We need our own 10-32 cage nuts and screws for 19 inch racks. Our customers are data-centre fitters, who mount servers and switches alone, one hand on the equipment and the other on a driver. They can't reach behind the rail while they do it, and they complain about loose bits falling into live racks and about scratched paint on the equipment ears. Plan on 2,000,000 sets a year, black, for indoor use with some damp.

The rails have 9.5 mm square holes, 12.7 mm apart at the closest, and every hole may be filled. Rail thickness runs from 1.7 to 2.5 mm. Ears are 1 to 2.5 mm thick with openings about 7 mm wide, and may sit 1 mm off the rail hole. The rail side has to clip in by finger, under 40 N, and stay there with no screw in it. If a thread gets spoilt, the fitter must be able to change it without touching the rail. Nothing may stand more than 12 mm behind the rail's rear face, because cables run there. The screw takes a No. 2 cross driver and gets tightened to 2.5 N m. Each point has to hold 150 N of equipment weight without the ear slipping. Earthing goes through a separate strap, so don't worry about that. Whatever comes with the screw must stay on it when it's backed out.

We're a general fastener and small-parts works: presses, turning, moulding, cold forming, thread cutting and rolling, and a furnace. Local firms do plating, painting, wire forms, rubber, die casting and sintering for us.

# The design

**What the joint has to survive**

At 2.5 N m the clamp is about T/(0.2d) = 2.5/(0.2 × 0.004826) = 2,590 N. That load passes through everything from the screw head to the nut. The fingers' 40 N sets the other limit, since the part in the rail must be soft enough to pinch and still spring back.

The ear's 150 N should be held by friction. With a coefficient of 0.15 that needs 1,000 N of clamp, so up to 60% of the first clamp may be lost over the years.

**Choosing the layout**

| Question | Options | Result |
|---|---|---|
| Nut in its cage | Fixed, or loose | Loose. Sideways, a fixed nut has only the ear's clearance, (7 − 4.83)/2 = 1.09 mm, so a 1 mm error leaves 0.09 mm spare |
| Getting through the hole | Sloped hooks that snap in, or flat hooks that are pinched | Flat. A 45° ramp over the 1.2 mm hook overlap would stand 1.2 mm before the rail and hold the ear off; a flat hook takes 0.4 mm |
| Under the head | Steel washer, or polymer cup | Polymer, to protect paint. Steel would keep its clamp better |
| Keeping the washer on | Fitted before thread rolling, or spun on afterwards | Spun on. A polymer washer fitted first would have to go through the hardening furnace |
| Screw length | 1/2, 5/8 or 3/4 inch | 5/8 inch, as worked out below |

**Screw length between thick rails and cables**

The thickest stack is washer floor 2.5, ear 2.5, hook 0.4, rail 2.5, shoulder 0.4 and nut 4.5: 12.8 mm. A 12.7 mm screw ends inside the nut, and its last millimetre is only a point. At 15.9 mm the tip passes the nut by 3.1 mm, and full thread by 2.0 mm.

On the thinnest stack, the tip stands 15.9 − (2.5 + 1 + 0.4 + 1.7) = 10.3 mm behind the rail. A 19.05 mm screw would stand 13.4 mm back and foul the cables.

**A cage that fingers can close**

The cage is one folded strip: a base with a 7 mm hole, two walls, shoulders that stay behind the rail, necks in the hole and hooks in front. The hooks measure 11.9 mm across, so each must give (11.9 − 9.5)/2 = 1.2 mm.

The base beside its hole is the main spring. I estimate 25 N at shoulder height. The narrowest section has about 4.6 mm of strip in all, so stress is 25 × 5.6/(4.6 × 0.4²/6) ≈ 1,140 MPa, against an estimated yield of 1,400 MPa at 47 HRC. Strip of 0.5 mm would need (0.5/0.4)³ × 25 ≈ 49 N, which is over the limit.

The necks lean out 12° and press on the sides of the hole, which centres the cage sideways. Their roots are 8.8 mm long, leaving 0.35 mm up or down. The throat between shoulder and hook is about 2.55 mm. Over the tabs the cage is 12.6 mm high, inside the 12.7 mm hole spacing.

**A nut that finds the screw but can't spin**

The nut is 11.2 mm square and floats 0.4 mm toward each wall and 0.3 mm toward the tabs. Its corners reach 14.8 mm across, so the tabs and walls stop it after a few degrees of turn. Even at full sideways float it overlaps the rail by 5.6 − 0.4 − 4.75 = 0.45 mm.

A 6.8 mm, 90° countersink receives the screw's 3.6 mm tip from up to 1.6 mm off centre. The rear countersink is shallow, so 3.2 mm of thread remains. Taking four fifths of the thread cylinder as steel, shear is 2,590/(π × 4.83 × 3.2 × 0.8) ≈ 67 MPa.

**A washer that stays on the screw**

The 12.6 mm washer leaves 0.1 mm for swelling before it reaches the hole spacing. Its bore clears the thread, but three thin lips reach in to a 4.3 mm circle, 0.26 mm inside the crests. They are stepped by a third of the pitch, so they run up the thread groove like a nut. They end on the plain 4.25 mm neck, where the washer turns with only 0.025 mm of clearance a side, so the lips need a gauge. The neck is 2.9 mm long and the floor 2.5 mm thick, which leaves 0.4 mm of end play.

**Materials and processes at two million a year**

| Piece | Material | Process | What it asks of the shape |
|---|---|---|---|
| Screw | Bolt steel 23MnB4, class 8.8 | Cold-headed, thread rolled, hardened, black zinc | Blank near the pitch diameter; radius under the head; no undercuts along the axis |
| Cup washer | PA6, black | Injection-moulded, two-plate tool | 1° draft; lips that draw straight out; parting and gate at the foot |
| Square nut | Cold-heading steel C10C | Upset and pierced in a nut former, tapped, black zinc | Rounded corners; countersinks formed in the blows |
| Cage | Spring steel C67S strip, 0.4 mm | Progressive die, then hardened, tumbled, phosphated and oiled | 0.6 mm inside bends; notches beside the tabs; carrier stubs on the open sides |

The cage is phosphated because electroplating can leave hydrogen in hard spring steel. No finished parts are bought; wire, strip and granulate are.

**Order of assembly**

1. Tilt the nut under one shoulder of the hardened cage and press it past the other leg, which springs back over it.
2. Spin the washer up the screw until its lips drop into the neck, then block the groove of the thread's first turn; how is still to be worked out.
3. At the rack, pinch the cage into the rail from behind, hold up the equipment and drive the screw.

**Check against the brief**

| Target | Verdict |
|---|---|
| 9.5 mm holes, 12.7 mm apart | Fits only at nominal size and centred: cage and washer both 12.6 mm. Cages and nuts have play up and down, so neighbours can touch and may have to be nudged apart. Damp air swells PA6 by 0.7% or more, some 0.09 mm here, which leaves next to nothing for tolerance: the washer must be made smaller, and its swelling tested |
| Rails 1.7 to 2.5 mm | Met at nominal size. At 2.5 mm only about 0.05 mm is spare, so the throat needs a gauge, and a longer neck if the bends can't hold that |
| Ears 1 to 2.5 mm | Met: full thread passes the nut by at least 2.0 mm |
| 1 mm misalignment | Met: at least 1.09 + 0.3 = 1.39 mm |
| 12 mm behind the rail | Met: 10.3 mm at worst |
| Clip in under 40 N | 25 N estimated; to be tested |
| Stays in the rail unscrewed | Hooks overlap by about 0.6 mm at worst; pull-out to be tested |
| 2.5 N m | Screw stress 2,590/12.9 ≈ 200 MPa, or 390 MPa with the whole torque as twist, under class 8.8's 640 MPa. The washer is overloaded at 65 MPa, as told below; that, and the cage turning in the hole, to be tested |
| 150 N without slip | 390 N when new. That 1,000 N of clamp outlasts the washer's creep isn't shown; to be tested after ageing |
| No. 2 driver | The driver's point seats in the recess's cone, but the arms are hollow behind its wings; grip at 2.5 N m to be tested |
| Washer stays on | Not met. The lips catch behind the thread, but a washer held still while the screw is backed out could run down it like a nut. Before release, the groove of the thread's first turn below the neck must be blocked once the washer is on. Pressing that turn flat won't do: its metal goes back to about the blank's 4.25 mm, and the lips' 4.3 mm circle passes over it. A stake that pushes metal across the groove and leaves it standing above 4.3 mm has to be worked out; the model that follows doesn't have it. Whether the staking holds the washer, and the pull that would tear the lips, are to be tested |
| Paint unmarked | Only polyamide touches the ear's front, but the steel hooks bear on its back with the whole clamp and will probably mark it; to be tested. If the buyer counts the back too, the hooks need a cover |
| Thread replaceable | Only once the equipment is off that point and the rail's back can be reached: pinch the cage out to the rear. Whether that will do is a question for the buyer |
| Indoors, some damp | Rust isn't ruled out: the cage has only phosphate and oil. To be tested; if it rusts, it needs a zinc-flake coat |

Weak spots that stay open:

- The head presses the washer with 2,590/40 ≈ 65 MPa. Polyamide beds in and creeps at that pressure, so some clamp is lost. Damp PA6 yields at about 45 MPa, so the washer needs a stronger grade. A steel ring under the head wouldn't be enough: one that fills the cup still presses with over 50 MPa.
- On rails under about 2.3 mm the first tightening bends the hooks down for good. That cage then suits only rails of that thickness or less. Unless the buyer agrees to that, cages with about four neck lengths are needed, as each takes only some 0.2 mm of rail thickness without bending for good.
- At full float, about 2.8 mm² of one nut edge carries half the clamp, some 460 MPa. The soft nut will bed in there; the clamp this costs must be worked out, and a harder steel taken if it's too much.
- A washer pushed on straight, instead of spun, loses its lips. The assembly machine must feed it at the thread's pitch.
- The washer insulates and the hooks may bear on paint, so the joint is no reliable earth bond; the separate strap sees to that.

design.py (build123d, millimetres) builds the pieces and their assembly, and ends with product, the parts list, where each made piece names the folder of its shop programs. Its other words: bodies: what moves as one, the first standing still; joints: a tree, each at 0 in the pose drawn; flexible: thin and springy; stops: copies that meet at the end of a range; order: each copy with the way it comes from, and how far; show: about six seconds of the product at work; stands: false if it is held, hung or bolted down; mounted: what a wall, door or bench holds; comes_out: pulls right out; slack: loose by nature, but captive; part_of: the larger machine; limbs: a latch, tab or flap that bends as part of its piece; yearly: how many are made in a year; spec: the ratings, loads, sizes and flows of such a product; turn: leaves its place by turning; lead: screwed in along its way; tools: tool points with their payload.

FILE: design.py
"""10-32 rack screw with its cup washer, and the cage nut that it screws into."""
from math import radians, sqrt, tan

from build123d import *


# Thread: 10-32 UNF, ASME B1.1
THREAD_D = 4.826
PITCH = 0.794

# Screw: No. 10 pan head, 5/8 inch long; z = 0 is the face under the head
SCREW_L = 15.9
BLANK_D = 4.25  # the shank before rolling, mid class 2A with room for the zinc; it stays as a plain neck
NECK_L = 2.9
NECK_FILLET = 0.2
TIP_D = 3.6
TIP_ANGLE = 30
HEAD_D = 9.4
HEAD_H = 3.3
CROWN_R = 16
CROWN_EDGE = 0.3
SEAT_EDGE = 0.2

# Recess: a No. 2 driver (ISO 4757 H) seats in the cone at the bottom, and its wings fill the arms' mouths.
RECESS_SPAN = 5.3
RECESS_ARM = 1.25
RECESS_WAIST = 1.7
RECESS_CORNER = 0.8
RECESS_DEPTH = 2.4  # the header sinks one section, so the arms are hollow behind the driver's cone
RECESS_DRAFT = 4
CONE_D = 2.8  # the driver's cone, level with the arms' floor
WING_ANGLE = 26.5
POINT_D = 2.29
POINT_ANGLE = 28

# Cup washer: z = 0 lies on the equipment's ear
WASHER_D = 12.6
WASHER_H = 4.8
WASHER_SIDE = 2.2
WASHER_EDGE = 0.25
RIM_D = 10.5
CUP_MOUTH = 10
CUP_D = 9.7
CUP_FLOOR = 2.5
BORE_D = 5.4
LIPS = 3
LIP_D = 2.4
LIP_TIPS = 4.3  # circle through the lips, inside the thread's crests
LIP_EDGE = 0.25  # thin, to run in the thread's groove
LIP_ROOT = 0.6  # the slope between edge and root follows the thread's flank
LIP_STEP = PITCH / LIPS  # each lip lies so much deeper in the bore than the last, on the thread's helix
DRAFT = 1

# Square nut: z = 0 is the back, toward the cage's base
NUT_W = 11.2  # at full float it still lies 0.45 behind the rail
NUT_H = 4.5  # as thick as the cage lets in, for the thread's sake
NUT_CORNER = 1.2
NUT_FACE_D = 12.4  # wide, for a long seat behind the rail
NUT_CHAMFER = 45
NUT_BACK_D = 10
NUT_BACK_CHAMFER = 25  # clears the cage's bends and leads the nut in
SINK_D = 6.8
SINK_ANGLE = 90  # steep enough for the screw's tip to draw the nut into line
BACK_SINK_ANGLE = 150  # shallow, to leave more thread

# Cage, drawn free: z = 0 is the back of the base; the legs stand at +y and -y, the tabs at +x and -x
STRIP = 0.4
BEND_R = 0.6  # 1.5 thicknesses, the least that the strip bears
BASE_W = 12.6  # over the tabs, and over the walls' feet, which end the nut's float
CAGE_HOLE = 7
WALL_L = 8.8  # kept up to the necks' roots, which centre the cage in the 9.5 square hole of EIA-310
WALL_H = 5.8
WALL_LEAN = 5  # room for the legs to be pinched beside the nut
SHOULDER_SLOPE = 2  # low, so that it springs back after the screw has pressed it flat on the rail
NECK_W = 9  # over the necks' roots
NECK_LEAN = 12  # the hole's front edges press each neck in by 0.2 to 0.6, with 2.5 to 8 N
NECK_H = 2.9  # takes a rail of 1.7 to 2.5; under 2.3 the first tightening settles the hooks onto the rail
HOOK_W = 11.9  # short enough to pass straight through the hole when pinched
HOOK_L = 6.4
HOOK_RISE = 3
TAPER_AT, TAPER_L = 1, 1.3  # along the neck, where it narrows from root to hook
TAB_W = 2.4
TAB_H = 2.7
STUB_W = 2
STUB_L = 12.2  # over both stubs of the strip's carrier
STUB_STEP = 0.4
RELIEF = 0.5  # the notches beside the stubs deepen toward the tabs, to free their bends
NOTCH_R = 0.3

# In the rack
EAR = 2  # room for the equipment's ear between hooks and washer
NUT_Z = 0.95  # the nut within its end play
FLOAT = 0.4  # and its way to each side, until it meets a wall's foot
SQUEEZE = 8  # degrees that both legs give under 25 N, which brings the hooks within the hole
SCREW_TURN = 4
ROLL_X, ROLL_Y, ROLL_ANGLE = -3.7, -3.6, 50  # the nut goes in tilted under one shoulder, and is pressed past the other

BEND_OUT = BEND_R + STRIP
BASE_FLAT = BASE_W / 2 - BEND_OUT  # from the middle to where the bends begin
TAB_Y = BASE_FLAT - TAB_W / 2


def crown_z(r):
    return HEAD_H - CROWN_R + sqrt(CROWN_R**2 - r**2)


def tip_z(d):
    """Where the tip's chamfer reaches that diameter."""
    return (d - TIP_D) / 2 / tan(radians(TIP_ANGLE)) - SCREW_L


def screw_section():
    """Half the section of the headed blank."""
    floor = HEAD_H - RECESS_DEPTH
    wings = floor - (CONE_D - POINT_D) / 2 / tan(radians(WING_ANGLE))
    point = wings - POINT_D / 2 * tan(radians(POINT_ANGLE))
    with BuildSketch() as section:
        with BuildLine():
            side = Polyline((0, HEAD_H), (0, -SCREW_L), (TIP_D / 2, -SCREW_L), (BLANK_D / 2, tip_z(BLANK_D)),
                            (BLANK_D / 2, 0), (HEAD_D / 2, 0), (HEAD_D / 2, crown_z(HEAD_D / 2)))
            RadiusArc(side @ 0, side @ 1, CROWN_R)
        make_face()
        fillet(section.vertices().sort_by_distance(side @ 1)[0], CROWN_EDGE)
        fillet(section.vertices().sort_by_distance((HEAD_D / 2, 0))[0], SEAT_EDGE)
        fillet(section.vertices().sort_by_distance((BLANK_D / 2, 0))[0], NECK_FILLET)
        Polygon((0, point), (POINT_D / 2, wings), (CONE_D / 2, floor), (CONE_D / 2, HEAD_H), (0, HEAD_H), align=None, mode=Mode.SUBTRACT)
    return section.sketch


def recess_outline():
    tip, arm, waist = RECESS_SPAN / 2, RECESS_ARM / 2, RECESS_WAIST / 2
    quarter = [Vector(tip, -arm), Vector(tip, arm), Vector(waist, waist)]
    with BuildSketch() as cross:
        Polygon([p.rotate(Axis.Z, 90 * k) for k in range(4) for p in quarter], align=None)
        fillet(cross.vertices().sort_by_distance((0, 0))[:4], RECESS_CORNER)
    return cross.sketch


def make_screw():
    with BuildPart() as screw:
        # blank, and the thread that is rolled on it
        with BuildSketch(Plane.XZ):
            add(screw_section())
            Polygon((TIP_D / 2, -SCREW_L), (THREAD_D / 2, tip_z(THREAD_D)), (THREAD_D / 2, -NECK_L), (TIP_D / 2, -NECK_L), align=None)
        revolve(axis=Axis.Z)
        # the recess's arms
        with BuildSketch(Plane.XY.offset(HEAD_H)):
            add(recess_outline())
        extrude(amount=-RECESS_DEPTH, taper=RECESS_DRAFT, mode=Mode.SUBTRACT)
    return screw.part


def lip_places():
    return [Rot(0, 0, 360 * k / LIPS) * Pos((LIP_TIPS + LIP_D) / 2, 0, k * LIP_STEP) for k in range(LIPS)]


def make_cup_washer():
    lean = tan(radians(DRAFT))
    with BuildPart() as washer:
        with BuildSketch(Plane.XZ):
            Polygon((BORE_D / 2, 0), (WASHER_D / 2 - WASHER_EDGE, 0), (WASHER_D / 2, WASHER_EDGE),
                    (WASHER_D / 2 - (WASHER_SIDE - WASHER_EDGE) * lean, WASHER_SIDE), (RIM_D / 2, WASHER_H),
                    (CUP_MOUTH / 2, WASHER_H), (CUP_D / 2, CUP_FLOOR), (BORE_D / 2 + CUP_FLOOR * lean, CUP_FLOOR), align=None)
        revolve(axis=Axis.Z)
        # lips that keep it on the screw's neck
        with Locations(lip_places()):
            Cylinder(LIP_D / 2, LIP_EDGE, align=(Align.CENTER, Align.CENTER, Align.MIN))
            with Locations((0, 0, LIP_EDGE)):
                Cone(LIP_D / 2, LIP_D / 4, LIP_ROOT - LIP_EDGE, align=(Align.CENTER, Align.CENTER, Align.MIN))
    return washer.part


def nut_section(bore_d):
    """Half the nut's section, out to its corners, with both countersinks."""
    corner = NUT_W / sqrt(2)
    drop = (corner - NUT_FACE_D / 2) * tan(radians(NUT_CHAMFER))
    rise = (corner - NUT_BACK_D / 2) * tan(radians(NUT_BACK_CHAMFER))
    sink, back_sink = ((SINK_D - bore_d) / 2 / tan(radians(angle / 2)) for angle in (SINK_ANGLE, BACK_SINK_ANGLE))
    return [(bore_d / 2, back_sink), (SINK_D / 2, 0), (NUT_BACK_D / 2, 0), (corner, rise), (corner, NUT_H - drop),
            (NUT_FACE_D / 2, NUT_H), (SINK_D / 2, NUT_H), (bore_d / 2, NUT_H - sink)]


def make_square_nut():
    with BuildPart() as nut:
        with BuildSketch(Plane.XZ):
            Polygon(nut_section(THREAD_D), align=None)
        revolve(axis=Axis.Z)
        with BuildSketch():
            RectangleRounded(NUT_W, NUT_W, NUT_CORNER)
        extrude(amount=NUT_H, mode=Mode.INTERSECT)
    return nut.part


def leg_line():
    """Corners (y, z) of the strip's middle: base, wall, shoulder, neck and hook."""
    foot, neck = (BASE_W - STRIP) / 2, (NECK_W - STRIP) / 2
    wall = foot + (WALL_H - STRIP / 2) * tan(radians(WALL_LEAN))
    root = WALL_H + (wall - neck) * tan(radians(SHOULDER_SLOPE))
    hook = neck + NECK_H * tan(radians(NECK_LEAN))
    return [(0, STRIP / 2), (foot, STRIP / 2), (wall, WALL_H), (neck, root),
            (hook, root + NECK_H), (HOOK_W / 2, root + NECK_H + (HOOK_W / 2 - hook) * tan(radians(HOOK_RISE)))]


def tab_line():
    """Corners (x, z) of the strip's middle: base and tab."""
    side = (BASE_W - STRIP) / 2
    return [(0, STRIP / 2), (side, STRIP / 2), (side, TAB_H)]


def bent_strip(corners):
    with BuildSketch() as strip:
        with BuildLine():
            FilletPolyline(corners, radius=BEND_R + STRIP / 2)
        trace(line_width=STRIP)
    return strip.sketch


def notch_line():
    """Corners (x, y) of the base's edge, from a stub's root to a tab's root."""
    return [(STUB_L / 2 - STUB_STEP, STUB_W / 2), (BASE_FLAT - RELIEF, BASE_FLAT - TAB_W)]


def make_cage():
    with BuildPart() as cage:
        # leg, which narrows along its neck
        with BuildSketch(Plane.YZ):
            add(bent_strip(leg_line()))
        extrude(amount=WALL_L / 2, both=True)
        with BuildSketch(Plane((0, *leg_line()[3]), x_dir=(1, 0, 0), z_dir=(0, -1, tan(radians(NECK_LEAN))))):
            Polygon((WALL_L / 2, TAPER_AT), (WALL_L / 2, 2 * NECK_H), (HOOK_L / 2, 2 * NECK_H), (HOOK_L / 2, TAPER_AT + TAPER_L), align=None)
            mirror(about=Plane.YZ)
        extrude(amount=NECK_H, both=True, mode=Mode.SUBTRACT)
        # a tab on each open side, then the other half
        with BuildSketch(Plane.XZ.offset(-TAB_Y)):
            add(bent_strip(tab_line()))
            mirror(about=Plane.YZ)
        extrude(amount=TAB_W / 2, both=True)
        mirror(about=Plane.XZ)
        # base, with the carrier's stubs and a notch on each side of them; it is the legs' main spring
        with BuildSketch() as base:
            Polygon((0, 0), (STUB_L / 2, 0), (STUB_L / 2, STUB_W / 2), *notch_line(),
                    (BASE_FLAT, BASE_FLAT - TAB_W), (BASE_FLAT, BASE_FLAT), (0, BASE_FLAT), align=None)
            fillet([base.vertices().sort_by_distance(corner)[0] for corner in notch_line()], NOTCH_R)
            mirror(about=Plane.YZ)
            mirror(about=Plane.XZ)
        extrude(amount=STRIP)
        Hole(CAGE_HOLE / 2)
    return cage.part


# The screw's axis runs along y with the head in front, and the hooks lie left and right.
AXIS_Z = WASHER_D / 2
RACK = Pos(0, 0, AXIS_Z) * Rot(90, 0, 0)
CAGE_H = leg_line()[-1][1] + STRIP / 2
SEAT = CAGE_H + EAR

if __name__ == "__main__":
    assembly = Compound(children=[
        RACK * Rot(0, 0, 90) * make_cage(),  # Cage-1
        RACK * Pos(0, 0, NUT_Z) * make_square_nut(),  # Square nut-1
        RACK * Pos(0, 0, SEAT) * make_cup_washer(),  # Cup washer-1
        RACK * Pos(0, 0, SEAT + CUP_FLOOR) * Rot(0, 0, SCREW_TURN) * make_screw(),  # Screw-1
    ])

SCREWED_IN = 360 * EAR / PITCH
SCREWED_OUT = -360 * (SCREW_L - CUP_FLOOR - SEAT + NUT_Z + NUT_H) / PITCH
LEG_ROOT = STUB_W / 2 + 0.05
LEGS = {"left leg": 1, "right leg": -1}

product = {
    "name": "10-32 rack screw with cup washer and cage nut",
    "yearly": 2000000,
    "pieces": {
        "Screw": {"folder": "screw", "material": "bolt steel 23MnB4", "finish": "blackened steel",
                  "threads": [{"male": True, "d": THREAD_D, "pitch": PITCH, "from": [0, 0, -NECK_L], "to": [0, 0, -SCREW_L]}]},
        "Cup washer": {"folder": "cup_washer", "material": "PA6", "finish": "black plastic"},
        "Square nut": {"folder": "square_nut", "material": "cold-heading steel C10C", "finish": "blackened steel",
                       "threads": [{"male": False, "d": THREAD_D, "pitch": PITCH, "from": [0, 0, NUT_H], "to": [0, 0, 0]}]},
        "Cage": {"folder": "cage", "material": "spring steel C67S", "finish": "blackened steel", "flexible": True},
    },
    # The washer is free to turn on the screw's neck, and stands still once it meets the ear
    "bodies": {"cage": ["Cage-1"], "nut": ["Square nut-1"], "screw": ["Screw-1", "Cup washer-1"]},
    "joints": [
        # The nut also floats 0.3 up and down, has end play, and turns a few degrees until it meets the tabs
        {"name": "float", "type": "slide", "on": "cage", "moves": "nut", "at": [0, -NUT_Z, AXIS_Z], "axis": [1, 0, 0],
         "range": [-FLOAT, FLOAT], "slack": True},
        {"name": "drive", "type": "screw", "on": "nut", "moves": "screw", "at": [0, 0, AXIS_Z], "axis": [0, 1, 0], "pitch": PITCH,
         "range": [SCREWED_OUT, SCREWED_IN], "comes_out": True},
    ],
    "limbs": [{"name": name, "of": "Cage-1", "at": [-s * LEG_ROOT, -STRIP / 2, AXIS_Z], "axis": [0, 0, s], "range": [0, SQUEEZE],
               "box": [[-BASE_W, min(s * LEG_ROOT, s * BASE_W), -1], [BASE_W, max(s * LEG_ROOT, s * BASE_W), CAGE_H + 1]]} for name, s in LEGS.items()],
    "stops": [{"joint": "float", "at": -FLOAT, "between": ["Square nut-1", "left leg"]},
              {"joint": "float", "at": FLOAT, "between": ["Square nut-1", "right leg"]},
              # In a rack the washer stops on the ear, and the nut draws the shoulders onto the rail
              {"joint": "drive", "at": SCREWED_IN, "between": ["Cup washer-1", "left leg"]}],
    "order": [
        {"put": ["Cage-1"]},
        {"put": ["Square nut-1"], "turn": {"at": [ROLL_X, ROLL_Y, AXIS_Z], "axis": [0, 0, -1], "angle": ROLL_ANGLE},
         "from": [1, -tan(radians(ROLL_ANGLE)), 0], "travel": 2 * CAGE_H},
        # The washer is spun up the thread like a nut, until its lips run out into the neck; it is captive only once the groove of the thread's first turn is blocked, which isn't worked out yet
        {"group": "screw", "steps": [{"put": ["Screw-1"]},
                                     {"put": ["Cup washer-1"], "from": [0, 1, 0], "travel": SCREW_L + 2, "lead": PITCH, "at": [0, 0, AXIS_Z]}]},
        # At the rack the cage is clipped into the rail first, and the screw is driven in through the ear
        {"put": ["@screw"], "from": [0, -1, 0], "travel": SCREW_L},
    ],
    "show": [{"move": {"drive": SCREWED_OUT}, "seconds": 2},
             {"move": {leg: SQUEEZE for leg in LEGS}, "seconds": 0.6}, {"move": {leg: 0 for leg in LEGS}, "seconds": 0.4},
             {"move": {"float": FLOAT}, "seconds": 0.4}, {"move": {"float": 0}, "seconds": 0.4},
             {"move": {"drive": 0}, "seconds": 2.2}],
    "stands": False, "mounted": ["Cage-1"], "part_of": "19 inch rack",
    "spec": {"mates": [["Cage-1", "EIA-310 square hole 9.5"], ["Screw-1", "10-32 UNF"], ["Square nut-1", "10-32 UNF"]],
             # The screw comes out with a No. 2 driver; the cage nut then leaves to the rear with its legs pinched
             "swap": {"pull": [0, -1, 0], "grip": "Cup washer-1", "release": "drive", "tools": True, "undo": ["Screw-1"]},
             "loads": [{"joint": "drive", "newton_metres": 2.5}], "grams": 8},
}
